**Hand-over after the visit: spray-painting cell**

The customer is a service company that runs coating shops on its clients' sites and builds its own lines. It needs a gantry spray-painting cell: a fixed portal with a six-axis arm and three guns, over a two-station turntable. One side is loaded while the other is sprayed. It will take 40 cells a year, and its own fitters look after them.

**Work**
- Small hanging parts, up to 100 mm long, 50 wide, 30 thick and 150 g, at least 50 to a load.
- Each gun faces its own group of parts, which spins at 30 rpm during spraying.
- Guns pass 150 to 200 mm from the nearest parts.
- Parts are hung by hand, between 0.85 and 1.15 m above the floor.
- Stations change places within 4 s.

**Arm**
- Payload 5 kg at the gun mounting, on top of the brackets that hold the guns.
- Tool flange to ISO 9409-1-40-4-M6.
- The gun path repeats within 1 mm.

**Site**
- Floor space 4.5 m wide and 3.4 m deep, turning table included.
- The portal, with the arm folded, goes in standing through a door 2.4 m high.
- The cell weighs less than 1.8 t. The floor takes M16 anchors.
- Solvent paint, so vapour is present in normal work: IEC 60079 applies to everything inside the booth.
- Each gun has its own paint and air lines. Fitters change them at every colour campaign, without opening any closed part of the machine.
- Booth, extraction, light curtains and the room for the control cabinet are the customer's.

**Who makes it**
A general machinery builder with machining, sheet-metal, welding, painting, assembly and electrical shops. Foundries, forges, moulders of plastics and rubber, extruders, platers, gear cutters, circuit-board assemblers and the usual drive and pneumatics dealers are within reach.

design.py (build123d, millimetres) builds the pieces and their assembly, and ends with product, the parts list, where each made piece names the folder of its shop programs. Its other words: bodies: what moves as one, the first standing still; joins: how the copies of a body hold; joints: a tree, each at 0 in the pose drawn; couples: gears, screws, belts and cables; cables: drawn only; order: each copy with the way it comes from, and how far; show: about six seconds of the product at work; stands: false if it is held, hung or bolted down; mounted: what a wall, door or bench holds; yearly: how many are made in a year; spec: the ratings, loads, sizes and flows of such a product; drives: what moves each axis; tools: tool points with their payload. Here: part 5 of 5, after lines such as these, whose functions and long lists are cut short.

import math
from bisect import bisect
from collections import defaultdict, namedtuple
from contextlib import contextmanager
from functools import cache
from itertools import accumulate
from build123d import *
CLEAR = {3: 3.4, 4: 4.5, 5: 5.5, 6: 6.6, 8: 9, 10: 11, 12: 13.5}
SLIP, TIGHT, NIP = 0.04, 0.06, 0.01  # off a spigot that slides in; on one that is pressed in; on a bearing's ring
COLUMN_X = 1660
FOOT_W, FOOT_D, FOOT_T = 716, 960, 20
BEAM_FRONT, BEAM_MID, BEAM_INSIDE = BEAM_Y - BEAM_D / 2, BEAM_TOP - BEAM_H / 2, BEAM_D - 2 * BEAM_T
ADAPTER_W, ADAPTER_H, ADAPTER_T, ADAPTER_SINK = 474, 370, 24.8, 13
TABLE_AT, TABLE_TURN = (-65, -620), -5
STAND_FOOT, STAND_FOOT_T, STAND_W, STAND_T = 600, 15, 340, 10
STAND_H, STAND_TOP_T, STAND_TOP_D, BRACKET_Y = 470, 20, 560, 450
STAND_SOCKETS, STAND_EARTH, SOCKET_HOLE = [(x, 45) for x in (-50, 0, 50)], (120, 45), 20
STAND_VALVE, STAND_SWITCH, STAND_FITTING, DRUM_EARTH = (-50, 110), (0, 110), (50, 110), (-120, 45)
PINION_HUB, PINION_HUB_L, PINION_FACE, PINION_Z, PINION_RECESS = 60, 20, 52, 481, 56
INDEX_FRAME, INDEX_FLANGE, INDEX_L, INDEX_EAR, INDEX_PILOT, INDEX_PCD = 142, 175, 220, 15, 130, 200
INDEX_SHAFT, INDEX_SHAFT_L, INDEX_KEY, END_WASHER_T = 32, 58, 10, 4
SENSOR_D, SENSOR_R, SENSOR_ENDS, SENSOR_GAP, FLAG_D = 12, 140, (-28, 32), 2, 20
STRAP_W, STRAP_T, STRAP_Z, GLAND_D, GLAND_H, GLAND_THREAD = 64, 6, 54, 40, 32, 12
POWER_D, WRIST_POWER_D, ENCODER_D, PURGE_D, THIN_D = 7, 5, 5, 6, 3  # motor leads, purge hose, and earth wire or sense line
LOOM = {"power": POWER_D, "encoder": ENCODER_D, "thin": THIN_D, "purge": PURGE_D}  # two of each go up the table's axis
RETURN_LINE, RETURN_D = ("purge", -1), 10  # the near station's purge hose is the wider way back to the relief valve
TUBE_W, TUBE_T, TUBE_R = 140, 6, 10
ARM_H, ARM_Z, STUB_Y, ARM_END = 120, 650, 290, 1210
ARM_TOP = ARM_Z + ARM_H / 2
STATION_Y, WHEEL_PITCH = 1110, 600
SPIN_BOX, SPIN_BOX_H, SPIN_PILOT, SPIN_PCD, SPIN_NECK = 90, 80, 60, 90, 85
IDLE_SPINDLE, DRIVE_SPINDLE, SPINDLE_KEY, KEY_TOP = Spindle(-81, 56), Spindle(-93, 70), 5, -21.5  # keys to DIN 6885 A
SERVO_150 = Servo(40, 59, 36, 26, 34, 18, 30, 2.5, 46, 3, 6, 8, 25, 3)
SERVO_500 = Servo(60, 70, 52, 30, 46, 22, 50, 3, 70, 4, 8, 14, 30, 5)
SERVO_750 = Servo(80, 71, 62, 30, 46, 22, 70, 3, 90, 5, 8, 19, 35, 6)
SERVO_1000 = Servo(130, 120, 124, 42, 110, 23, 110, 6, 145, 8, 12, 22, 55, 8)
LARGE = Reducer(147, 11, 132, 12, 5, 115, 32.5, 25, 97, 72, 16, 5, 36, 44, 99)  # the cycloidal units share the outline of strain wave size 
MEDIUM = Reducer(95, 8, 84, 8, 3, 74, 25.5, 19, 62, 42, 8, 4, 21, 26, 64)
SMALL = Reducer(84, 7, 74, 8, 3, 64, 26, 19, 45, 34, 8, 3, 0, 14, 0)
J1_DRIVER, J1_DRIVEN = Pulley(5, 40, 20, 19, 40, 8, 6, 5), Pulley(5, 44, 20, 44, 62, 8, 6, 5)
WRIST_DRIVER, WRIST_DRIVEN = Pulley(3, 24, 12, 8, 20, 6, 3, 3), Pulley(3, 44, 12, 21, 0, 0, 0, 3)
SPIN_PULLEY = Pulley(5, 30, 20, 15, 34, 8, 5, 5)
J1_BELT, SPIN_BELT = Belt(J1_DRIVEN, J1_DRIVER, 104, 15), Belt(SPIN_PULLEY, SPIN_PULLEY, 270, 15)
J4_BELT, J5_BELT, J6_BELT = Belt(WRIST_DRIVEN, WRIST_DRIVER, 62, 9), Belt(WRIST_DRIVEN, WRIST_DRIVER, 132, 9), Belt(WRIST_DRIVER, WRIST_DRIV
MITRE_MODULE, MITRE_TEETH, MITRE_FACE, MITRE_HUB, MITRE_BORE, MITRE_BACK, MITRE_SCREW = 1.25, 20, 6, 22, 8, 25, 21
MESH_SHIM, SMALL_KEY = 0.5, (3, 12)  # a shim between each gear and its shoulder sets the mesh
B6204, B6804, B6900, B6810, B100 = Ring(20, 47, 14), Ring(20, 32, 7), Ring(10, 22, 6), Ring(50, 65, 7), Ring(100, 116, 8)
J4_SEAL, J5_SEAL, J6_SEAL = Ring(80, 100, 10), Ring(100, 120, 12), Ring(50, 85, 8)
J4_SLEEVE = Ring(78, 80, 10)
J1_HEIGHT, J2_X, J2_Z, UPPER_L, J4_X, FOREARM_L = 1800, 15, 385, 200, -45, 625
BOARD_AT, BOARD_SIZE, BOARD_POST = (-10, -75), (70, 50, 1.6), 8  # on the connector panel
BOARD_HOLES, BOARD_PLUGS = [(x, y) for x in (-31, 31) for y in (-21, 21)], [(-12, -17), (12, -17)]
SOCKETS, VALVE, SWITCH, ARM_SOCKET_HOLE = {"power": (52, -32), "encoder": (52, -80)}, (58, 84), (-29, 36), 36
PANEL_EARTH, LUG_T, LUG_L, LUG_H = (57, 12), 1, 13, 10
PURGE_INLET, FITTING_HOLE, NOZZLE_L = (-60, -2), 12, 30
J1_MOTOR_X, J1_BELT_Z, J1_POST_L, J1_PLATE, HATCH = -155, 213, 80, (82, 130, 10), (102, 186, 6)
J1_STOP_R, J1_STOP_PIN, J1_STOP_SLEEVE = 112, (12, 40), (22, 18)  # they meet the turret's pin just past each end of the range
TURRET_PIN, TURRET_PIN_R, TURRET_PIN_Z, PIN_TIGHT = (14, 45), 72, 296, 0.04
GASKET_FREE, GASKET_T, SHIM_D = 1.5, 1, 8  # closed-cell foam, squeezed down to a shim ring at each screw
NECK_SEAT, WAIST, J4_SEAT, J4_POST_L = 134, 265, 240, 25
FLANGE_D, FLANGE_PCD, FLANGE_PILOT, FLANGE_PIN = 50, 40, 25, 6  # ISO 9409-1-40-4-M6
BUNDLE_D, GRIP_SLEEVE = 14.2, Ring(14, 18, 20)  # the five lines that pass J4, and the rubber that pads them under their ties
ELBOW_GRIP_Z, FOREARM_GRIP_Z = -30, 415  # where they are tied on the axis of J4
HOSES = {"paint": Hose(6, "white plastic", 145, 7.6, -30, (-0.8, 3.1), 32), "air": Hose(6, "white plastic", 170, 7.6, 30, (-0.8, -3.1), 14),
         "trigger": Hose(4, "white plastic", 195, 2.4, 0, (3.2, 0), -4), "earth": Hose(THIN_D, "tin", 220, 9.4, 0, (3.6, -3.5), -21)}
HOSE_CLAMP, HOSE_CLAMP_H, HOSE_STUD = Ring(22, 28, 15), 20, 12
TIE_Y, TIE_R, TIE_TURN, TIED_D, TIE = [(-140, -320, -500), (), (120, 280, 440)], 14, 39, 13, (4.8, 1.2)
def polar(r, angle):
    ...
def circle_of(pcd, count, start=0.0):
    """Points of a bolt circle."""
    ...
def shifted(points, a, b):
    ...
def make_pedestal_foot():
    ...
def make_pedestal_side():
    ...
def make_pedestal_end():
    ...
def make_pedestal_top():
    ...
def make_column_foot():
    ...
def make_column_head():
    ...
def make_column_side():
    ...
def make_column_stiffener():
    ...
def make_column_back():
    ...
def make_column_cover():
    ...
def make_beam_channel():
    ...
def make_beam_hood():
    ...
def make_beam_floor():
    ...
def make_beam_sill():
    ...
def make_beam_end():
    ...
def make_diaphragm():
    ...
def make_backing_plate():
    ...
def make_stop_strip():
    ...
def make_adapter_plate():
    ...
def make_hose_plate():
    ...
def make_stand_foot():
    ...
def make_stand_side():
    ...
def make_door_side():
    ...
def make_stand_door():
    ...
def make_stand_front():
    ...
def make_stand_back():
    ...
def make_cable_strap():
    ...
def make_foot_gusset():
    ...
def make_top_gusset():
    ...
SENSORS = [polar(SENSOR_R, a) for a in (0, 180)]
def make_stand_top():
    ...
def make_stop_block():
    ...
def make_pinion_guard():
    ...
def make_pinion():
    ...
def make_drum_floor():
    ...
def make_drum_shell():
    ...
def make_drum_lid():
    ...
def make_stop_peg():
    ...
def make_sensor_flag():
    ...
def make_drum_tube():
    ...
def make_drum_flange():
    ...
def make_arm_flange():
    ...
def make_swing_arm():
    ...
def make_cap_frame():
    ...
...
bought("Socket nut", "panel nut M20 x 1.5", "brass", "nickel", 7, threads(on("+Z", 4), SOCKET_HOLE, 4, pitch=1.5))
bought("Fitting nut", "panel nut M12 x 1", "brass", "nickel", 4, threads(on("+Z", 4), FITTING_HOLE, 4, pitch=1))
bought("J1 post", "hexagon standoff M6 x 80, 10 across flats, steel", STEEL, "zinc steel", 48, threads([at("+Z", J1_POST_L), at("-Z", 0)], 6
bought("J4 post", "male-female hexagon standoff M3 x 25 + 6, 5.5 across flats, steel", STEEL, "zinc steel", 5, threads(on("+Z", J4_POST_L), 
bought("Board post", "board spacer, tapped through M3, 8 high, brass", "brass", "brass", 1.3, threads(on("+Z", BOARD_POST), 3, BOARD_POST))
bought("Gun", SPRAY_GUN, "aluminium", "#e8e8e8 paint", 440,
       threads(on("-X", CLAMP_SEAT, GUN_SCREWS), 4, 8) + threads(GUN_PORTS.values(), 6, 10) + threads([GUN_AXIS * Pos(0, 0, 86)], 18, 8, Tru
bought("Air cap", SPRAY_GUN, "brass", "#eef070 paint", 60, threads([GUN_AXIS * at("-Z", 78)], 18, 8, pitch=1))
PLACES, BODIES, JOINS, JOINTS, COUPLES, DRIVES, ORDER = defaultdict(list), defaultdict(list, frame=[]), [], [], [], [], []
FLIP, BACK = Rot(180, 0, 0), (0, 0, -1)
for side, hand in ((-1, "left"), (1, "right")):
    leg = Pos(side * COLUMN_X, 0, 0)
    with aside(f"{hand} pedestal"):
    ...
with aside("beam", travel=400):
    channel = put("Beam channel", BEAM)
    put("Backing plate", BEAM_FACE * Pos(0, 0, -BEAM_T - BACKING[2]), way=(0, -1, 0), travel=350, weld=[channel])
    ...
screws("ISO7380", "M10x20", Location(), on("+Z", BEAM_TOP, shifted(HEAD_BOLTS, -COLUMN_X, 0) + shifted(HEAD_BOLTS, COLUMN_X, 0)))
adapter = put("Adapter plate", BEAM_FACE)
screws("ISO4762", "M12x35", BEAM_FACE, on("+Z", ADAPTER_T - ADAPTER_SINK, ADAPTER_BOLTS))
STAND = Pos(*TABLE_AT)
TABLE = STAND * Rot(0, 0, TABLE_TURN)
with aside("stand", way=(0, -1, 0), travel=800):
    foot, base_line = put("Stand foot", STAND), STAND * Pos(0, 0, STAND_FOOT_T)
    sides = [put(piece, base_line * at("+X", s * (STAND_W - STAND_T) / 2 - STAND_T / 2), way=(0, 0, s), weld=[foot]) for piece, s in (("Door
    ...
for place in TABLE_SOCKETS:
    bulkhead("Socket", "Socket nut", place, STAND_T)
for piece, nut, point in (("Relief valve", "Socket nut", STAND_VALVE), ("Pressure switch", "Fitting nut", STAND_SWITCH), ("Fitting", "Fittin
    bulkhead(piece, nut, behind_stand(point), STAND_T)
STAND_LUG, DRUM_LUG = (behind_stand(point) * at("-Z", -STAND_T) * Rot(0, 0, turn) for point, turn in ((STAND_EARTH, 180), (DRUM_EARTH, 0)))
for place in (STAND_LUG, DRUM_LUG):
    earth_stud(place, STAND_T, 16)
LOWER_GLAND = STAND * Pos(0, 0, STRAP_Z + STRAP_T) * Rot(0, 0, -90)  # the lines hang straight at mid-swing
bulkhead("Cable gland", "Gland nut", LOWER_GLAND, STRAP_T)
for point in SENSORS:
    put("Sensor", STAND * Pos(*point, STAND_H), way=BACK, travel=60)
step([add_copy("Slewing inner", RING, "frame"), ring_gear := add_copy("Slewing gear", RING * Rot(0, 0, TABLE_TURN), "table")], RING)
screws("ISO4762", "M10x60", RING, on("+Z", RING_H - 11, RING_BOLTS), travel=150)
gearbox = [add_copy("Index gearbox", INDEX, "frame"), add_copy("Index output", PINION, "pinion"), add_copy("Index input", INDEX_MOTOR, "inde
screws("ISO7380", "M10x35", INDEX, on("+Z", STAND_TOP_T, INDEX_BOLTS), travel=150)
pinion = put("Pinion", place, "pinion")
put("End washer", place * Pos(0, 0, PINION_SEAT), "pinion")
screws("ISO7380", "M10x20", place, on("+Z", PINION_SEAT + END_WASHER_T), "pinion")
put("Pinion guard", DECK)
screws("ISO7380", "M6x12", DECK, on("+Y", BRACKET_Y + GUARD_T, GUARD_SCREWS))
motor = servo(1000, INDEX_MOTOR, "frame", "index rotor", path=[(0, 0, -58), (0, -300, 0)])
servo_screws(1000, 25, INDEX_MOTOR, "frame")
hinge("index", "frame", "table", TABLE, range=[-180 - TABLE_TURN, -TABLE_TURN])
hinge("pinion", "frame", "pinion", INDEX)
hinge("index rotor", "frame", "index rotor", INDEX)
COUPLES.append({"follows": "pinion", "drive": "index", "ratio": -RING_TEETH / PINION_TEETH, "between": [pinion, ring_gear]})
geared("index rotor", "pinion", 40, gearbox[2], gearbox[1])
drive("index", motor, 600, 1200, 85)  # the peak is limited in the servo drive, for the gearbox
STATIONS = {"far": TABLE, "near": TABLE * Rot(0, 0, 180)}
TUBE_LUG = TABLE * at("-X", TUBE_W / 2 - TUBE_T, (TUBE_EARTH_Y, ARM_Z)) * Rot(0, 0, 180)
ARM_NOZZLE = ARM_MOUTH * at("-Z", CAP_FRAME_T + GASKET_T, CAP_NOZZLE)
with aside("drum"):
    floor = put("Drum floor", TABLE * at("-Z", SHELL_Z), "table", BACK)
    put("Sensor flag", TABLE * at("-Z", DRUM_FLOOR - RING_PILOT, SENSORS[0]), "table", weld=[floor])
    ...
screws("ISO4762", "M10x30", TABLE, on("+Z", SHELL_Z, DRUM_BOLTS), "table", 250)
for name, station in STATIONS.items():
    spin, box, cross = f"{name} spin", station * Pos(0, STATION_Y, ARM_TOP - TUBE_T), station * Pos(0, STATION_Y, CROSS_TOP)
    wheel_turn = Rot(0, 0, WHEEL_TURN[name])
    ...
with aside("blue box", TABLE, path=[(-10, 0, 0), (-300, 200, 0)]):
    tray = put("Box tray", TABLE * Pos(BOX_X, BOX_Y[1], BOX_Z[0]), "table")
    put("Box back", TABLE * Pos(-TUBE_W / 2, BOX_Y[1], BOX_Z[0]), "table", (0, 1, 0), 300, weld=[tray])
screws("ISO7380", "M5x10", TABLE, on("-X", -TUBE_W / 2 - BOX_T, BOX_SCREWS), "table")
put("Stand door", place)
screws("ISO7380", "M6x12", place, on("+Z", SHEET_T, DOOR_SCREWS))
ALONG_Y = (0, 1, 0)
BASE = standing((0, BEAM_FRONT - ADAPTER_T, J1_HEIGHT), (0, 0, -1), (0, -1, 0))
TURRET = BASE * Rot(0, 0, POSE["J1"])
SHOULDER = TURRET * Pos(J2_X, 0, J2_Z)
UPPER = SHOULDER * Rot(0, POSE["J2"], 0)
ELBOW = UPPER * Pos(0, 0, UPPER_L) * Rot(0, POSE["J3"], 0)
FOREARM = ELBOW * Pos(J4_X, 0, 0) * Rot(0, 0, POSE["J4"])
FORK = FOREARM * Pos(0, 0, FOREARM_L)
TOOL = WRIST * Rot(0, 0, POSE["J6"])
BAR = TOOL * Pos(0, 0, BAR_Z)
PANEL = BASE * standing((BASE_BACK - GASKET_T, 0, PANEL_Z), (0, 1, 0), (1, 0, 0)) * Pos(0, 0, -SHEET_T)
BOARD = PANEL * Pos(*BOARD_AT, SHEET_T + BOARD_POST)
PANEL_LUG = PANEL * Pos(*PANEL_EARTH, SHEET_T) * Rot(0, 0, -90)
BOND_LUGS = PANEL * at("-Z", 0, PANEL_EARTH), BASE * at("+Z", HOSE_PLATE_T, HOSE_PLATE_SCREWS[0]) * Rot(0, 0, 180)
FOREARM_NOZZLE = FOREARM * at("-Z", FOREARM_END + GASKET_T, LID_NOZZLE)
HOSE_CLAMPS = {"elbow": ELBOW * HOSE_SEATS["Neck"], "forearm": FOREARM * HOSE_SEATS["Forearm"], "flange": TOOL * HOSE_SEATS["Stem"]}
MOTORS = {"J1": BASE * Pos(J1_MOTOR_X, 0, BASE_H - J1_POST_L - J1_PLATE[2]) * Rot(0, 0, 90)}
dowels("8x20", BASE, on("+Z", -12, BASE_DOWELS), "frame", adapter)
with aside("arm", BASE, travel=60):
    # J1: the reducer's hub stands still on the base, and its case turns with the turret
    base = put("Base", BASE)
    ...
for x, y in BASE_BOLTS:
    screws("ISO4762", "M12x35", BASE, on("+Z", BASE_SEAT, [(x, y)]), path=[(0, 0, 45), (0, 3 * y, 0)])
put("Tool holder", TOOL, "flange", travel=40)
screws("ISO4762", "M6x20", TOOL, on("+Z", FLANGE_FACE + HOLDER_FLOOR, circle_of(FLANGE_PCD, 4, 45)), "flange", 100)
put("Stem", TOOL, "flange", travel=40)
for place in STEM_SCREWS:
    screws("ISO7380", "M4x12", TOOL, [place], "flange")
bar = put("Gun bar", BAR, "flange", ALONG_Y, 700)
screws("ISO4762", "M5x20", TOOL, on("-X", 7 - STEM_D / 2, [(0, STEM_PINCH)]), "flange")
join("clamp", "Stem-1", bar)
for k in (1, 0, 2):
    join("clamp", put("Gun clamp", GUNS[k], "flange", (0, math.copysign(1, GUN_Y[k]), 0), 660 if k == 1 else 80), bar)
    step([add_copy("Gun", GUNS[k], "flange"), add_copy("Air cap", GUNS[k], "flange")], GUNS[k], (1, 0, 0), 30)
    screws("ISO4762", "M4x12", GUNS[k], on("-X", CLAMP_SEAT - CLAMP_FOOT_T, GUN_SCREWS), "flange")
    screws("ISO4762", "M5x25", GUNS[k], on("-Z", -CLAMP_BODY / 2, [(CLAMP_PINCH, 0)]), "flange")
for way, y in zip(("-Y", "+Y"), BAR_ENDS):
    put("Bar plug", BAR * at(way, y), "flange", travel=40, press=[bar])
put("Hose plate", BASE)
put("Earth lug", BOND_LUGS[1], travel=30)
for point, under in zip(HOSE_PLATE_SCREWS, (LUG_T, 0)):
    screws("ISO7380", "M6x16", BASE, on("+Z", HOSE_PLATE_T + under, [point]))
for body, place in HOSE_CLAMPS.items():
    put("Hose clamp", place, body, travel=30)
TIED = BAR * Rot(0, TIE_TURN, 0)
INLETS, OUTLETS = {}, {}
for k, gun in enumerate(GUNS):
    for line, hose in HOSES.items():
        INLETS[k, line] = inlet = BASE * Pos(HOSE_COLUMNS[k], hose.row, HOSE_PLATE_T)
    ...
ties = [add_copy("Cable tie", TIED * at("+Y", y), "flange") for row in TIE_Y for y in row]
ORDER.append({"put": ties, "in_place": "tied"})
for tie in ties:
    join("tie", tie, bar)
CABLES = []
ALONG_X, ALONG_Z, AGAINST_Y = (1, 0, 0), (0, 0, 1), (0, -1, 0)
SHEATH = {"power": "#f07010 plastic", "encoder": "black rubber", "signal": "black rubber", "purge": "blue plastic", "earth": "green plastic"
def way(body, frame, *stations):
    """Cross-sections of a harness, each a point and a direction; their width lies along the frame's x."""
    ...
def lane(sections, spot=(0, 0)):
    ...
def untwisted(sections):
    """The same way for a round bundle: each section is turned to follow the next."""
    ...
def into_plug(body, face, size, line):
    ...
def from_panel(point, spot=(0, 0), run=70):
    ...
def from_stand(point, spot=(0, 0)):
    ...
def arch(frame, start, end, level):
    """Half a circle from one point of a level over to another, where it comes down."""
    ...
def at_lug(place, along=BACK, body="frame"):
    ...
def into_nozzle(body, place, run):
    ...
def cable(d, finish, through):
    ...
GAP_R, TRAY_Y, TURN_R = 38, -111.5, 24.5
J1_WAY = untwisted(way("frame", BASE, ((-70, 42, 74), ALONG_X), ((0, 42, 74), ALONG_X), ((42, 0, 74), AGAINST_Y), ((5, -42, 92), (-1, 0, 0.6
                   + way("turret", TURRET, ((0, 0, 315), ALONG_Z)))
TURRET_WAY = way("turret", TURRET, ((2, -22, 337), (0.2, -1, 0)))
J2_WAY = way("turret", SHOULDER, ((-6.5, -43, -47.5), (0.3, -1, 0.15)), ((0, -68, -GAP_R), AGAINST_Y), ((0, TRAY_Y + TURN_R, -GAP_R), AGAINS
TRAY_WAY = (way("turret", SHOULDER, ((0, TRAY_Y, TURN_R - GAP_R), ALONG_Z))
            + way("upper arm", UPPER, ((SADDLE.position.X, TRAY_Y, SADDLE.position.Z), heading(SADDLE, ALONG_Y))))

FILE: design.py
J3_WAY = (way("upper arm", UPPER, ((-36, TRAY_Y, 160), ALONG_Z))
          + way("elbow", ELBOW, ((0, TRAY_Y, GAP_R - TURN_R), ALONG_Z), ((0, TRAY_Y + TURN_R, GAP_R), ALONG_Y), ((0, -70, GAP_R), ALONG_Y), ((-2, -45, 60), (-0.2, 0.1, 1))))
LOOP_R, LOOP_Z = 22, ELBOW_GRIP_Z - GRIP_SLEEVE.width / 2
J4_WAY = untwisted(way("elbow", ELBOW, ((-29, -46, 36), (-1, 0, -0.2)), ((-49, -46, 11), BACK), ((J4_X, -2 * LOOP_R, LOOP_Z), BACK), ((J4_X, -LOOP_R, LOOP_Z - LOOP_R), ALONG_Y),
                       ((J4_X, 0, LOOP_Z), ALONG_Z), ((J4_X, 0, LOOP_Z + GRIP_SLEEVE.width), ALONG_Z))
                   + way("forearm", FOREARM, *(((0, 0, FOREARM_GRIP_Z + side * GRIP_SLEEVE.width / 2), ALONG_Z) for side in (-1, 1))))
PLUG_LOOP = [((0, -17, 7), (-1, 0, 0)), ((-17, -17, 5), (-1, 0, -0.1)), ((-34, -13, -12), (0, 0.25, -1)), ((-17, -5, -29), (1, 0.25, 0)), ((0, 0, -12), ALONG_Z)]  # a wrist encoder's lead reaches out of the window
ROW = {"power": {"J2": (2, 10.3), "J3": (9.4, 3.3), "J4": (2.7, 3.3), "J5": (-9.7, 3.3), "J6": (0.5, -2.8)},
       "encoder": {"J2": (8.2, 9.3), "J3": (10.7, -2.8), "J4": (5.6, -2.8), "J5": (-3.5, 3.3), "J6": (-10.7, -2.8)}, "purge": (-5.1, -2.8)}
ROUND = {line: polar((BUNDLE_D - d) / 2, turn) for line, d, turn in ((("power", "J5"), WRIST_POWER_D, 53), (("encoder", "J6"), ENCODER_D, 120), ("purge", PURGE_D, 200),
                                                                     (("power", "J6"), WRIST_POWER_D, 280), (("encoder", "J5"), ENCODER_D, 347))}
ARM_MOTORS = {"J1": ("frame", SERVO_750), "J2": ("turret", SERVO_750), "J3": ("elbow", SERVO_500), "J4": ("elbow", SERVO_150), "J5": ("forearm", SERVO_150), "J6": ("forearm", SERVO_150)}
TO_CLAMP = J1_WAY + TURRET_WAY + J2_WAY + TRAY_WAY


def to_motor(joint, line):
    """A lead's way from the base to where it turns into its plug."""
    spot, (x, y, z) = ROW[line].get(joint), plug_at(ARM_MOTORS[joint][1], line).position
    if joint == "J1":
        return lane(way("frame", MOTORS[joint] * Pos(0, 0, z - TURN_R), ((46, -85, 0), AGAINST_Y), ((20, -111, 0), (-1, 0, 0)), ((-6, -85, 0), ALONG_Y), ((x, -TURN_R, 0), ALONG_Y)))
    if joint == "J2" and line == "power":
        return lane(J1_WAY, spot) + lane(way("turret", SHOULDER, ((9, 1, -48), (1, -0.7, 0)), ((30, -42, -45), (0.2, -1, 0.15)), ((38, -64, -22), (0.3, 0, 1))))
    if joint == "J2":
        return lane(J1_WAY, spot) + lane(way("turret", TURRET, ((17, -10, 337), (0.5, -1, 0.15)))) + lane(J2_WAY, (16, 2)) + lane(way("turret", SHOULDER, ((21, -108, -18), (0.25, 0, 1))))
    if joint == "J3":
        return lane(TO_CLAMP, spot) + lane(way("elbow", ELBOW, ((x + TURN_R, TRAY_Y + spot[1], 0), (-1, 0, 0)), ((x, TRAY_Y + spot[1] + 22, 0), ALONG_Y))[:1 + (line == "power")])
    if joint == "J4":
        return lane(TO_CLAMP + J3_WAY[:-1], spot) + lane(J3_WAY[-1:] if line == "power" else way("elbow", ELBOW, ((-22, -25, 48), (-0.3, 1, 0.5))), spot)
    bends = [((x, y - 20, z - 20), ALONG_Y)] if line == "power" else [(Vector(x, y, z) + point, along) for point, along in PLUG_LOOP]
    return lane(TO_CLAMP + J3_WAY[:-1], spot) + lane(J4_WAY, ROUND[line, joint]) + lane(way("forearm", MOTORS[joint], *bends))

for (joint, (body, size)), pin in zip(ARM_MOTORS.items(), circle_of(18, 6, 270)):
    for line, socket in SOCKETS.items():
        d = ENCODER_D if line == "encoder" else WRIST_POWER_D if size is SERVO_150 else POWER_D
        cable(d, SHEATH[line], from_panel(socket, pin, 8 if joint == "J1" else 50) + to_motor(joint, line) + into_plug(body, MOTORS[joint], size, line))
# Purge air is let out at the forearm's far end, and sweeps every motor's room on its way back to the relief valve.
cable(PURGE_D, SHEATH["purge"], from_panel(PURGE_INLET) + lane(TO_CLAMP + J3_WAY[:-1], ROW["purge"]) + lane(J4_WAY, ROUND["purge"])
      + lane(way("forearm", FOREARM, ((-27, 5, 451), (-0.8, 0.6, 0.3)))) + into_nozzle("forearm", FOREARM_NOZZLE, 4))
for pin, (x, y) in zip(((-12, 0), (-6, -11)), BOARD_PLUGS):  # 5 V to the backup board, and its buffered rail back to the encoders' cores
    cable(4, SHEATH["signal"], from_panel(SOCKETS["encoder"], pin, 4) + arch(PANEL, shifted([pin], *SOCKETS["encoder"])[0], (BOARD_AT[0] + x, BOARD_AT[1] + y), 18)
          + lane(way("frame", BOARD, ((x, y, BOARD_SIZE[2]), BACK))))
cable(THIN_D, SHEATH["earth"], from_panel(SOCKETS["power"], (13, 0), 8) + arch(PANEL, shifted([(13, 0)], *SOCKETS["power"])[0], (PANEL_EARTH[0], PANEL_EARTH[1] - LUG_L), 22) + at_lug(PANEL_LUG))
cable(THIN_D, "tin", at_lug(BOND_LUGS[0], ALONG_Z) + lane(way("frame", BASE, ((-236, 92, 148), ALONG_Y), ((-210, 114, 140), ALONG_X), ((10, 140, 55), (1, 0.2, -0.4)))) + at_lug(BOND_LUGS[1]))


def through_clamp(body):
    return way(body, HOSE_CLAMPS[body], *(((0, y, HOSE_CLAMP_H), ALONG_Y) for y in (-HOSE_CLAMP.width, HOSE_CLAMP.width)))


# The guns' lines hang beside the arm in a loop for J1 to J3, one for J4 and one for the wrist.
HOSE_WAY = untwisted(way("frame", BASE, ((150, 205, 130), (0.5, 0.6, 0.8)), ((270, 280, 135), (1, 0.3, -0.3)), ((440, 297, 90), ALONG_X), ((520, 258, 158), (0, -0.5, 0.9)))
                     + way("turret", TURRET, ((440, 220, 225), (-1, 0, 0))) + way("elbow", ELBOW, ((55, 140, 182), (-0.5, -1, -0.1)))
                     + through_clamp("elbow") + way("forearm", FOREARM * Rot(0, 0, 40), ((190, 0, 303), ALONG_X), ((280, 0, 353), ALONG_Z), ((190, -12, 398), (-1, -0.2, 0)))
                     + through_clamp("forearm")
                     + way("forearm", FORK, ((133, 125, 27), (0.2, 0.3, 1)), ((144, 135, 170), (-0.5, 0, 1)))
                     + way("wrist", FORK, ((38, 120, 150), (-1, -0.2, -0.6)), ((-100, 80, 95), (-1, -0.35, -0.45))) + through_clamp("flange"))
BRANCHES = [way("flange", TOOL, ((26, 0, 280), (-0.35, -0.8, 0.6)), ((15, -30, 291), (-0.15, -1, 0.25))), way("flange", TOOL, ((70, 45, 300), ALONG_Z)), []]
for k, (branch, sector) in enumerate(zip(BRANCHES, (180, 300, 60))):
    tied = untwisted(branch + way("flange", TIED, *(((TIE_R, y, 0), (0, y, 0)) for y in TIE_Y[k])))
    for line, hose in HOSES.items():
        run = lane(HOSE_WAY, polar(hose.radius, sector + hose.turn)) + lane(tied, hose.tied)
        if line == "earth":
            run = at_lug(INLETS[k, line], ALONG_Z) + run + lane(way("flange", OUTLETS[k, line], ((LUG_L + 16, 0, LUG_H + 13), (-1, 0, 0)))) + at_lug(OUTLETS[k, line], body="flange")
        else:
            run = lane(way("frame", INLETS[k, line], ((0, 0, 16), ALONG_Z))) + run + lane(way("flange", OUTLETS[k, line], ((ELBOW_REACH, 0, ELBOW_AXIS), (-1, 0, 0))))
        cable(hose.d, hose.finish, run)


def up_the_axis(line, side):
    """From the stand's floor into the drum tube. Between the glands the lines twist 90 degrees each way over 470."""
    return lane(way("frame", LOWER_GLAND, ((-34, 0, -34 - GLAND_THREAD), ALONG_X), ((0, 0, -GLAND_THREAD), ALONG_Z), ((0, 0, GLAND_H), ALONG_Z))
                + way("table", TABLE, ((0, 0, ARM_Z - ARM_H / 2 - GLAND_H), ALONG_Z), ((0, 0, ARM_Z - ARM_H / 2 + GLAND_THREAD), ALONG_Z), ((0, side * 48, ARM_Z), (0, side, 0))), in_loom(line, side))


# The table's purge air is let out at the far swing arm's end, sweeps both spin drives, and is led from the near end to the relief valve.
for station, side, socket, port in zip(STATIONS.values(), (1, -1), STAND_SOCKETS[::-2], (STAND_FITTING, STAND_VALVE)):
    face = station * Pos(0, STATION_Y, ARM_TOP - TUBE_T) * SPIN_MOTOR
    for line, pin in (("power", (0, -3)), ("encoder", (0, 4))):
        cable(LOOM[line], SHEATH[line], from_stand(socket, pin) + up_the_axis(line, side) + into_plug("table", face * Pos(0, 0, -100), SERVO_500, line) + into_plug("table", face, SERVO_500, line))
    cable(loom_d("purge", side), SHEATH["purge"], from_stand(port) + up_the_axis("purge", side) + into_nozzle("table", station * ARM_NOZZLE, 400))
cable(THIN_D, SHEATH["purge"], from_stand(STAND_SWITCH) + up_the_axis("thin", -1)[:-1])
cable(THIN_D, SHEATH["earth"], at_lug(DRUM_LUG, ALONG_Z) + up_the_axis("thin", 1) + at_lug(TUBE_LUG, body="table"))
cable(THIN_D, SHEATH["earth"], from_stand(STAND_SOCKETS[2], (5, 0)) + arch(STAND_LUG, (STAND_EARTH[0] - STAND_SOCKETS[2][0] - 5, 0), (LUG_L, 0), 30 - STAND_T) + at_lug(STAND_LUG))
for point in SENSORS:
    cable(4, SHEATH["signal"], from_stand(STAND_SOCKETS[1], (math.copysign(3, point[0]), 0))
          + lane(way("frame", STAND, ((*point, STAND_H - 180), ALONG_Z), ((*point, STAND_H + SENSOR_ENDS[0]), ALONG_Z))))


def copies(piece, shape):
    return [place * shape for place in PLACES[piece]]


if __name__ == "__main__":
    assembly = Compound(children=[
        *copies("Pedestal foot", make_pedestal_foot()),  # Pedestal foot
        *copies("Pedestal side", make_pedestal_side()),  # Pedestal side
        *copies("Pedestal end", make_pedestal_end()),  # Pedestal end
        *copies("Pedestal top", make_pedestal_top()),  # Pedestal top
        *copies("Column foot", make_column_foot()),  # Column foot
        *copies("Column side", make_column_side()),  # Column side
        *copies("Column stiffener", make_column_stiffener()),  # Column stiffener
        *copies("Column back", make_column_back()),  # Column back
        *copies("Column head", make_column_head()),  # Column head
        *copies("Column cover", make_column_cover()),  # Column cover
        *copies("Cap screw M5x12", make_cap_screw(5, 12)),  # Cap screw M5x12
        *copies("Cap screw M10x30", make_cap_screw(10, 30)),  # Cap screw M10x30
        PLACES["Beam channel"][0] * make_beam_channel(),  # Beam channel-1
        PLACES["Backing plate"][0] * make_backing_plate(),  # Backing plate-1
        *copies("Diaphragm", make_diaphragm()),  # Diaphragm
        PLACES["Beam floor"][0] * make_beam_floor(),  # Beam floor-1
        *copies("Beam hood", make_beam_hood()),  # Beam hood
        *copies("Beam end", make_beam_end()),  # Beam end
        *copies("Beam sill", make_beam_sill()),  # Beam sill
        PLACES["Stop strip"][0] * make_stop_strip(),  # Stop strip-1
        *copies("Button screw M10x20", make_button_screw(10, 20)),  # Button screw M10x20
        PLACES["Adapter plate"][0] * make_adapter_plate(),  # Adapter plate-1
        *copies("Cap screw M12x35", make_cap_screw(12, 35)),  # Cap screw M12x35
        PLACES["Stand foot"][0] * make_stand_foot(),  # Stand foot-1
        PLACES["Door side"][0] * make_door_side(),  # Door side-1
        PLACES["Stand side"][0] * make_stand_side(),  # Stand side-1
        PLACES["Stand front"][0] * make_stand_front(),  # Stand front-1
        PLACES["Stand back"][0] * make_stand_back(),  # Stand back-1
        PLACES["Cable strap"][0] * make_cable_strap(),  # Cable strap-1
        PLACES["Stand top"][0] * make_stand_top(),  # Stand top-1
        *copies("Foot gusset", make_foot_gusset()),  # Foot gusset
        *copies("Top gusset", make_top_gusset()),  # Top gusset
        PLACES["Stop peg"][0] * make_stop_peg(),  # Stop peg-1
        *copies("Socket", make_socket()),  # Socket
        *copies("Socket nut", make_panel_nut(SOCKET_HOLE)),  # Socket nut
        *copies("Relief valve", make_relief_valve()),  # Relief valve
        *copies("Pressure switch", make_pressure_switch()),  # Pressure switch
        *copies("Fitting nut", make_panel_nut(FITTING_HOLE)),  # Fitting nut
        *copies("Fitting", make_fitting(PURGE_D)),  # Fitting
        *copies("Button screw M6x16", make_button_screw(6, 16)),  # Button screw M6x16
        *copies("Earth lug", make_earth_lug()),  # Earth lug
        *copies("Earth nut", make_panel_nut(6)),  # Earth nut
        *copies("Cable gland", make_cable_gland()),  # Cable gland
        *copies("Gland nut", make_panel_nut(GLAND_D)),  # Gland nut
        *copies("Sensor", make_sensor()),  # Sensor
        PLACES["Slewing inner"][0] * make_slewing_inner(),  # Slewing inner-1
        PLACES["Slewing gear"][0] * make_slewing_gear(),  # Slewing gear-1
        *copies("Cap screw M10x60", make_cap_screw(10, 60)),  # Cap screw M10x60
        PLACES["Index gearbox"][0] * make_index_gearbox(),  # Index gearbox-1
        PLACES["Index output"][0] * make_index_output(),  # Index output-1
        PLACES["Index input"][0] * make_gearbox_input(SERVO_1000, 50, INDEX_L - 91),  # Index input-1
        *copies("Button screw M10x35", make_button_screw(10, 35)),  # Button screw M10x35
        PLACES["Pinion"][0] * make_pinion(),  # Pinion-1
        PLACES["End washer"][0] * make_washer(CLEAR[10], PINION_RECESS - 8, END_WASHER_T),  # End washer-1
        PLACES["Pinion guard"][0] * make_pinion_guard(),  # Pinion guard-1
        *copies("Button screw M6x12", make_button_screw(6, 12)),  # Button screw M6x12
        PLACES["Stator 1000 W"][0] * make_servo_stator(SERVO_1000),  # Stator 1000 W-1
        PLACES["Rotor 1000 W"][0] * make_servo_rotor(SERVO_1000),  # Rotor 1000 W-1
        PLACES["Brake 1000 W"][0] * make_servo_brake(SERVO_1000),  # Brake 1000 W-1
        PLACES["Encoder 1000 W"][0] * make_servo_encoder(SERVO_1000),  # Encoder 1000 W-1
        *copies("Cap screw M8x25", make_cap_screw(8, 25)),  # Cap screw M8x25
        PLACES["Drum floor"][0] * make_drum_floor(),  # Drum floor-1
        PLACES["Sensor flag"][0] * make_sensor_flag(),  # Sensor flag-1
        PLACES["Drum shell"][0] * make_drum_shell(),  # Drum shell-1
        PLACES["Drum tube"][0] * make_drum_tube(),  # Drum tube-1
        *copies("Drum flange", make_drum_flange()),  # Drum flange
        PLACES["Drum lid"][0] * make_drum_lid(),  # Drum lid-1
        *copies("Swing arm", make_swing_arm()),  # Swing arm
        *copies("Arm flange", make_arm_flange()),  # Arm flange
        *copies("Cap frame", make_cap_frame()),  # Cap frame
        *copies("Stop block", make_stop_block()),  # Stop block
        *copies("Buffer", make_buffer()),  # Buffer
        *copies("Buffer rod", make_buffer_rod()),  # Buffer rod
        *copies("Spin gearbox", make_spin_gearbox()),  # Spin gearbox
        *copies("Spin output", make_spin_output()),  # Spin output
        *copies("Spin input", make_gearbox_input(SERVO_500, 28, SPIN_NECK - 36)),  # Spin input
        *copies("Stator 500 W", make_servo_stator(SERVO_500)),  # Stator 500 W
        *copies("Rotor 500 W", make_servo_rotor(SERVO_500)),  # Rotor 500 W
        *copies("Brake 500 W", make_servo_brake(SERVO_500)),  # Brake 500 W
        *copies("Encoder 500 W", make_servo_encoder(SERVO_500)),  # Encoder 500 W
        *copies("Cap screw M4x16", make_cap_screw(4, 16)),  # Cap screw M4x16
        *copies("Cap screw M6x16", make_cap_screw(6, 16)),  # Cap screw M6x16
        *copies("Coupling hub", make_coupling_hub()),  # Coupling hub
        *copies("Set screw M5x8", make_set_screw(5, 8)),  # Set screw M5x8
        *copies("Cap gasket", make_cap_gasket()),  # Cap gasket
        *copies("Shim ring", make_washer(4.1, SHIM_D, GASKET_T)),  # Shim ring
        *copies("Arm cap", make_arm_cap()),  # Arm cap
        *copies("Purge nozzle", make_purge_nozzle(PURGE_D)),  # Purge nozzle
        PLACES["Purge intake"][0] * make_purge_nozzle(RETURN_D),  # Purge intake-1
        *copies("Button screw M4x10", make_button_screw(4, 10)),  # Button screw M4x10
        *copies("Coupling disc", make_coupling_disc()),  # Coupling disc
        *copies("Crossbeam", make_crossbeam()),  # Crossbeam
        *copies("Joint ring", make_joint_ring()),  # Joint ring
        *copies("Cap screw M6x30", make_cap_screw(6, 30)),  # Cap screw M6x30
        *copies("Roller", make_roller()),  # Roller
        *copies("Roller stud", make_roller_stud()),  # Roller stud
        *copies("Button screw M8x16", make_button_screw(8, 16)),  # Button screw M8x16
        *copies("Post flange", make_post_flange()),  # Post flange
        *copies("Bearing 6204 inner", make_inner_ring(B6204)),  # Bearing 6204 inner
        *copies("Bearing 6204 outer", make_outer_ring(B6204)),  # Bearing 6204 outer
        *copies("Spindle", make_spindle()),  # Spindle
        *copies("Post tube", make_post_tube()),  # Post tube
        *copies("Bearing 6804 inner", make_inner_ring(B6804)),  # Bearing 6804 inner
        *copies("Bearing 6804 outer", make_outer_ring(B6804)),  # Bearing 6804 outer
        *copies("Flinger", make_flinger()),  # Flinger
        *copies("Dowel 5x30", make_pin(5, 30)),  # Dowel 5x30
        *copies("Earthing ring", make_earthing_ring()),  # Earthing ring
        *copies("Key", make_key(SPINDLE_KEY, IDLE_SPINDLE.key_l)),  # Key
        *copies("Spin pulley", make_pulley(SPIN_PULLEY)),  # Spin pulley
        *copies("Set screw M5x6", make_set_screw(5, 6)),  # Set screw M5x6
        *copies("Drive spindle", make_drive_spindle()),  # Drive spindle
        *copies("Long key", make_key(SPINDLE_KEY, DRIVE_SPINDLE.key_l)),  # Long key
        *copies("Spin belt", make_belt(SPIN_BELT)),  # Spin belt
        *copies("Crossbeam plug", make_crossbeam_plug()),  # Crossbeam plug
        *copies("Hand hole plug", make_hand_hole_plug()),  # Hand hole plug
        *copies("Wheel", make_wheel()),  # Wheel
        *copies("Wheel hub", make_wheel_hub()),  # Wheel hub
        *copies("Hook", make_hook()),  # Hook
        *copies("Spoke rib", make_spoke_rib()),  # Spoke rib
        PLACES["Box tray"][0] * make_box_tray(),  # Box tray-1
        PLACES["Box back"][0] * make_box_back(),  # Box back-1
        *copies("Button screw M5x10", make_button_screw(5, 10)),  # Button screw M5x10
        PLACES["Stand door"][0] * make_stand_door(),  # Stand door-1
        *copies("Dowel 8x20", make_pin(8, 20)),  # Dowel 8x20
        PLACES["Base"][0] * make_base(),  # Base-1
        PLACES["Stop pin"][0] * make_pin(*J1_STOP_PIN, PIN_TIGHT),  # Stop pin-1
        PLACES["Stop sleeve"][0] * make_washer(J1_STOP_PIN[0] - 0.5, *J1_STOP_SLEEVE),  # Stop sleeve-1
        PLACES["Turret"][0] * make_turret(),  # Turret-1
        PLACES["Turret pin"][0] * make_pin(*TURRET_PIN, PIN_TIGHT),  # Turret pin-1
        PLACES["J1 liner"][0] * make_j1_liner(),  # J1 liner-1
        PLACES["J1 reducer case"][0] * make_reducer_case(LARGE),  # J1 reducer case-1
        PLACES["J1 reducer hub"][0] * make_reducer_hub(LARGE),  # J1 reducer hub-1
        PLACES["J1 reducer input"][0] * make_j1_input(),  # J1 reducer input-1
        *copies("Cap screw M5x20", make_cap_screw(5, 20)),  # Cap screw M5x20
        *copies("Cap screw M5x16", make_cap_screw(5, 16)),  # Cap screw M5x16
        PLACES["J1 driven pulley"][0] * make_pulley(J1_DRIVEN),  # J1 driven pulley-1
        *copies("Stator 750 W", make_servo_stator(SERVO_750)),  # Stator 750 W
        *copies("Rotor 750 W", make_servo_rotor(SERVO_750)),  # Rotor 750 W
        *copies("Brake 750 W", make_servo_brake(SERVO_750)),  # Brake 750 W
        *copies("Encoder 750 W", make_servo_encoder(SERVO_750)),  # Encoder 750 W
        PLACES["J1 driver pulley"][0] * make_pulley(J1_DRIVER),  # J1 driver pulley-1
        PLACES["J1 motor plate"][0] * make_j1_motor_plate(),  # J1 motor plate-1
        *copies("J1 post", make_standoff(6, J1_POST_L, 0)),  # J1 post
        *copies("Cap screw M6x20", make_cap_screw(6, 20)),  # Cap screw M6x20
        PLACES["Motor hatch"][0] * make_motor_hatch(),  # Motor hatch-1
        PLACES["J1 belt"][0] * make_belt(J1_BELT),  # J1 belt-1
        PLACES["Harness bracket"][0] * make_harness_bracket(),  # Harness bracket-1
        PLACES["Grommet"][0] * make_grommet(),  # Grommet-1
        *copies("Cap screw M6x25", make_cap_screw(6, 25)),  # Cap screw M6x25
        PLACES["J2 reducer case"][0] * make_reducer_case(LARGE),  # J2 reducer case-1
        PLACES["J2 reducer hub"][0] * make_reducer_hub(LARGE),  # J2 reducer hub-1
        PLACES["J2 reducer input"][0] * make_keyed_input(SERVO_750),  # J2 reducer input-1
        PLACES["J2 motor plate"][0] * make_j2_motor_plate(),  # J2 motor plate-1
        *copies("Trunnion", make_trunnion()),  # Trunnion
        *copies("Cap screw M4x12", make_cap_screw(4, 12)),  # Cap screw M4x12
        PLACES["Drive cheek"][0] * make_drive_cheek(),  # Drive cheek-1
        PLACES["Bridge"][0] * make_bridge(),  # Bridge-1
        *copies("Cap screw M6x35", make_cap_screw(6, 35)),  # Cap screw M6x35
        PLACES["Elbow"][0] * make_elbow(),  # Elbow-1
        *copies("Dowel 5x16", make_pin(5, 16)),  # Dowel 5x16
        PLACES["J3 reducer case"][0] * make_reducer_case(LARGE),  # J3 reducer case-1
        PLACES["J3 reducer hub"][0] * make_reducer_hub(LARGE),  # J3 reducer hub-1
        PLACES["J3 reducer input"][0] * make_keyed_input(SERVO_500),  # J3 reducer input-1
        PLACES["J3 motor plate"][0] * make_j3_motor_plate(),  # J3 motor plate-1
        PLACES["Elbow bracket"][0] * make_elbow_bracket(),  # Elbow bracket-1
        PLACES["Cable cheek"][0] * make_cable_cheek(),  # Cable cheek-1
        *copies("Bearing 100 inner", make_inner_ring(B100)),  # Bearing 100 inner
        *copies("Bearing 100 outer", make_outer_ring(B100)),  # Bearing 100 outer
        PLACES["Neck"][0] * make_neck(),  # Neck-1
        *copies("Wrist reducer case", make_reducer_case(MEDIUM)),  # Wrist reducer case
        *copies("Wrist reducer hub", make_reducer_hub(MEDIUM)),  # Wrist reducer hub
        *copies("Wrist reducer input", make_flanged_input()),  # Wrist reducer input
        *copies("Cap screw M3x16", make_cap_screw(3, 16)),  # Cap screw M3x16
        PLACES["J4 seal"][0] * make_lip_seal(J4_SEAL),  # J4 seal-1
        *copies("Wrist driven pulley", make_pulley(WRIST_DRIVEN)),  # Wrist driven pulley
        *copies("Button screw M3x16", make_button_screw(3, 16)),  # Button screw M3x16
        *copies("J4 post", make_standoff(3, J4_POST_L, 6)),  # J4 post
        *copies("Stator 150 W", make_servo_stator(SERVO_150)),  # Stator 150 W
        *copies("Rotor 150 W", make_servo_rotor(SERVO_150)),  # Rotor 150 W
        *copies("Brake 150 W", make_servo_brake(SERVO_150)),  # Brake 150 W
        *copies("Encoder 150 W", make_servo_encoder(SERVO_150)),  # Encoder 150 W
        *copies("Wrist driver pulley", make_pulley(WRIST_DRIVER)),  # Wrist driver pulley
        *copies("Set screw M3x5", make_set_screw(3, 5)),  # Set screw M3x5
        PLACES["J4 motor plate"][0] * make_j4_motor_plate(),  # J4 motor plate-1
        *copies("Cap screw M3x10", make_cap_screw(3, 10)),  # Cap screw M3x10
        PLACES["J4 belt"][0] * make_belt(J4_BELT),  # J4 belt-1
        PLACES["Forearm"][0] * make_forearm(),  # Forearm-1
        PLACES["Wrist liner"][0] * make_wrist_liner(),  # Wrist liner-1
        PLACES["J4 sleeve"][0] * make_washer(J4_SLEEVE.bore - TIGHT, J4_SLEEVE.od, J4_SLEEVE.width),  # J4 sleeve-1
        *copies("Dowel 5x12", make_pin(5, 12)),  # Dowel 5x12
        PLACES["Forearm gasket"][0] * make_forearm_gasket(),  # Forearm gasket-1
        PLACES["Forearm lid"][0] * make_forearm_lid(),  # Forearm lid-1
        PLACES["Forearm bracket"][0] * make_forearm_bracket(),  # Forearm bracket-1
        *copies("Clinch stud M4x12", make_pin(4, 12)),  # Clinch stud M4x12
        *copies("Lock nut M4", make_lock_nut()),  # Lock nut M4
        *copies("Harness sleeve", make_washer(*GRIP_SLEEVE)),  # Harness sleeve
        *copies("Harness tie", make_harness_tie()),  # Harness tie
        PLACES["J5 cheek"][0] * make_j5_cheek(),  # J5 cheek-1
        PLACES["J5 spacer"][0] * make_j5_spacer(),  # J5 spacer-1
        *copies("Cap screw M3x35", make_cap_screw(3, 35)),  # Cap screw M3x35
        PLACES["Wrist"][0] * make_wrist(),  # Wrist-1
        PLACES["J5 seal"][0] * make_lip_seal(J5_SEAL),  # J5 seal-1

        PLACES["Quill"][0] * make_quill(),  # Quill-1
        *copies("Bearing 6900 inner", make_inner_ring(B6900)),  # Bearing 6900 inner
        *copies("Bearing 6900 outer", make_outer_ring(B6900)),  # Bearing 6900 outer
        PLACES["Cross shaft"][0] * make_cross_shaft(),  # Cross shaft-1
        PLACES["Circlip"][0] * make_circlip(),  # Circlip-1
        *copies("Mesh shim", make_washer(MITRE_BORE + 0.1, SMALL.shaft, MESH_SHIM)),  # Mesh shim
        *copies("Small key", make_key(*SMALL_KEY)),  # Small key
        *copies("Mitre gear", make_mitre_gear()),  # Mitre gear
        *copies("Set screw M4x6", make_set_screw(4, 6)),  # Set screw M4x6
        PLACES["Gear case"][0] * make_gear_case(),  # Gear case-1
        PLACES["Set screw M4x10"][0] * make_set_screw(4, 10),  # Set screw M4x10-1
        PLACES["Grease nipple"][0] * make_grease_nipple(),  # Grease nipple-1
        *copies("Cap screw M4x10", make_cap_screw(4, 10)),  # Cap screw M4x10
        PLACES["J6 reducer case"][0] * make_reducer_case(SMALL),  # J6 reducer case-1
        PLACES["J6 reducer hub"][0] * make_reducer_hub(SMALL),  # J6 reducer hub-1
        PLACES["J6 reducer input"][0] * make_j6_input(),  # J6 reducer input-1
        PLACES["Screw plug"][0] * make_screw_plug(),  # Screw plug-1
        PLACES["Nose"][0] * make_nose(),  # Nose-1
        *copies("Cap screw M3x30", make_cap_screw(3, 30)),  # Cap screw M3x30
        PLACES["Tool flange"][0] * make_tool_flange(),  # Tool flange-1
        PLACES["Dowel 6x16"][0] * make_pin(6, 16),  # Dowel 6x16-1
        PLACES["J6 seal"][0] * make_lip_seal(J6_SEAL),  # J6 seal-1
        PLACES["J6 cheek"][0] * make_j6_cheek(),  # J6 cheek-1
        PLACES["Bearing 6810 inner"][0] * make_inner_ring(B6810),  # Bearing 6810 inner-1
        PLACES["Bearing 6810 outer"][0] * make_outer_ring(B6810),  # Bearing 6810 outer-1
        *copies("Wrist motor plate", make_wrist_motor_plate()),  # Wrist motor plate
        PLACES["J5 belt"][0] * make_belt(J5_BELT),  # J5 belt-1
        PLACES["J6 belt"][0] * make_belt(J6_BELT),  # J6 belt-1
        PLACES["Cable clamp"][0] * make_cable_clamp(),  # Cable clamp-1
        *copies("Wrist gasket", make_wrist_gasket()),  # Wrist gasket
        *copies("Wrist cover", make_wrist_cover()),  # Wrist cover
        *copies("Arm gasket", make_arm_gasket()),  # Arm gasket
        *copies("Arm cover", make_arm_cover()),  # Arm cover
        PLACES["Elbow gasket"][0] * make_elbow_gasket(),  # Elbow gasket-1
        PLACES["Elbow hatch"][0] * make_elbow_hatch(),  # Elbow hatch-1
        PLACES["Floor gasket"][0] * make_floor_gasket(),  # Floor gasket-1
        PLACES["Base floor"][0] * make_base_floor(),  # Base floor-1
        PLACES["Panel gasket"][0] * make_panel_gasket(),  # Panel gasket-1
        PLACES["Connector panel"][0] * make_connector_panel(),  # Connector panel-1
        *copies("Arm socket", make_arm_socket()),  # Arm socket
        *copies("Arm socket nut", make_panel_nut(ARM_SOCKET_HOLE)),  # Arm socket nut
        *copies("Button screw M3x6", make_button_screw(3, 6)),  # Button screw M3x6
        *copies("Board post", make_standoff(3, BOARD_POST, 0)),  # Board post
        PLACES["Backup board"][0] * make_backup_board(),  # Backup board-1
        *copies("Button screw M4x12", make_button_screw(4, 12)),  # Button screw M4x12
        *copies("Button screw M4x6", make_button_screw(4, 6)),  # Button screw M4x6
        PLACES["Tool holder"][0] * make_tool_holder(),  # Tool holder-1
        PLACES["Stem"][0] * make_stem(),  # Stem-1
        PLACES["Gun bar"][0] * make_gun_bar(),  # Gun bar-1
        *copies("Gun clamp", make_gun_clamp()),  # Gun clamp
        *copies("Gun", make_gun()),  # Gun
        *copies("Air cap", make_air_cap()),  # Air cap
        *copies("Cap screw M5x25", make_cap_screw(5, 25)),  # Cap screw M5x25
        *copies("Bar plug", make_bar_plug()),  # Bar plug
        PLACES["Hose plate"][0] * make_hose_plate(),  # Hose plate-1
        *copies("Hose clamp", make_hose_clamp()),  # Hose clamp
        *copies("Gun elbow", make_gun_elbow(HOSES["paint"].d)),  # Gun elbow
        *copies("Trigger fitting", make_fitting(HOSES["trigger"].d)),  # Trigger fitting
        *copies("Trigger elbow", make_gun_elbow(HOSES["trigger"].d)),  # Trigger elbow
        *copies("Button screw M6x10", make_button_screw(6, 10)),  # Button screw M6x10
        *copies("Cable tie", make_cable_tie()),  # Cable tie
    ])

product = {
    "name": "Gantry spray-painting cell with a six-axis arm and a two-station turntable",
    "yearly": 40,
    "pieces": PIECES,
    "bodies": dict(BODIES),
    "joins": JOINS,
    "joints": JOINTS,
    "couples": COUPLES,
    "drives": DRIVES,
    "tools": [{"on": "Stem-1", "at": BAR.position, "payload_kg": 5}],
    # Rails, all from the cabinet outside the booth (5 kVA, three-phase):
    #   200 V from nine servo drives; rated and peak current: J1, J2 4 and 12 A; J3 and both spins 3.2 and 10 A; J4, J5, J6 1.6 and 5 A; index 6 and 18 A
    #   24 V, 5 A: nine brakes, each on its drive's brake output
    #   8 V from isolating barriers: the two station sensors, on PLC inputs; two pressure switches and two flow switches, on the safety relay
    #   5 V, 1.5 A: nine encoders; the backup board's fused 3.6 V cell keeps the arm's turn counts while the cabinet is off
    # Each motor has a power lead (three phases, earth and the brake's pair: 6 x 0.5 mm2, at 150 W 6 x 0.3) and a screened encoder lead (three pairs of 0.14).
    # The leads of the 150 W motors are robot torsion cable, thin-wall ETFE cores in a PUR sheath, 300 V, rated for 540 degrees a metre each way;
    # the arm's purge hose is soft polyurethane, 6 x 4.
    # The arm's power leads take 6 x 6 contacts of the base's first socket, and the earth wire the 37th. In the second socket each encoder takes five
    # (supply, data, screen), and the backup board four, two of which join the encoders' battery pairs.
    # The spins are fed from the stand's outer sockets, the sensors from its middle one; the index motor and the four switches carry their own sockets.
    # Each drive has its fuses in the cabinet, and guards its motor by current and time.
    # The stop buttons, door switches and light curtain belong to the booth: their safety relay cuts all nine drives, the brakes and the trigger air.
    # Arm and swing arms are pressurised to IEC 60079-2: the relay closes only when both flow switches have seen 50 l/min for five minutes,
    # over five times each volume, and it drops when a pressure switch opens. The index motor stands outside them, and is flameproof.
    # Earth: base and stand each have a stud. A braid joins the base's to hose plate and portal, and one runs from there to each gun; a wire joins
    # the stand's to the drum, and the work is earthed through bare hook toes and hub seats, the spindles and their earthing rings.
    # Each gun has its own regulators and valves outside, 6 bar at most. Outside x bore, and the loss to the farthest gun:
    #   paint, in PTFE, 6 x 4, 0.45 bar at 100 ml/min and 50 mPa s; atomising air 6 x 4, 0.35 bar at 80 l/min; trigger air 4 x 2.5
    "cables": CABLES,
    "order": ORDER,
    "show": [
        {"move": {"index": -TABLE_TURN, "J1": -3, "J2": -11, "J3": 6, "J4": -1, "J5": 5, "J6": 3, "near spin": 60}, "seconds": 0.7},
        {"move": {"J1": -2, "J2": 40, "J3": -50, "J4": 0, "J5": 0, "J6": 2, "near spin": 180}, "seconds": 1},
        {"move": {"J1": -18, "J2": -57, "J3": 44, "J4": -11, "J5": 25, "J6": 20, "near spin": 360}, "seconds": 1.4},
        {"move": {"J1": 11, "J2": -57, "J3": 44, "J4": 7, "J5": 25, "J6": -13, "near spin": 480}, "seconds": 0.9},
        {"move": {"J1": 0, "J2": -48, "J3": 45, "J4": 0, "J5": -12, "J6": 0, "near spin": 540}, "seconds": 0.6},
        {"move": {"index": -180 - TABLE_TURN}, "seconds": 3},
        {"move": {"J1": -3, "J2": -11, "J3": 6, "J4": -1, "J5": 5, "J6": 3, "far spin": 90}, "seconds": 1},
    ],
    "stands": False,
    "mounted": ["Pedestal foot-1", "Pedestal foot-2", "Stand foot-1"],
    "spec": {
        "grams": 1350000,
        "size": [2 * COLUMN_X + FOOT_W, None, BEAM_MID + ADAPTER_H / 2],
        "mates": [["Tool flange-1", f"PCD {FLANGE_PCD}"]],
        "flows": [  # the purge of the arm, and that of the table
            {"of": "air", "bar": 0.05, "in": (FOREARM_NOZZLE * Pos(0, 0, NOZZLE_L / 2)).position, "out": (PANEL * Pos(*VALVE)).position, "bore": 4},
            {"of": "air", "bar": 0.1, **{end: (station * ARM_NOZZLE * Pos(0, 0, NOZZLE_L / 2)).position for end, station in zip(("in", "out"), STATIONS.values())}, "bore": 4},
        ],
    },
}
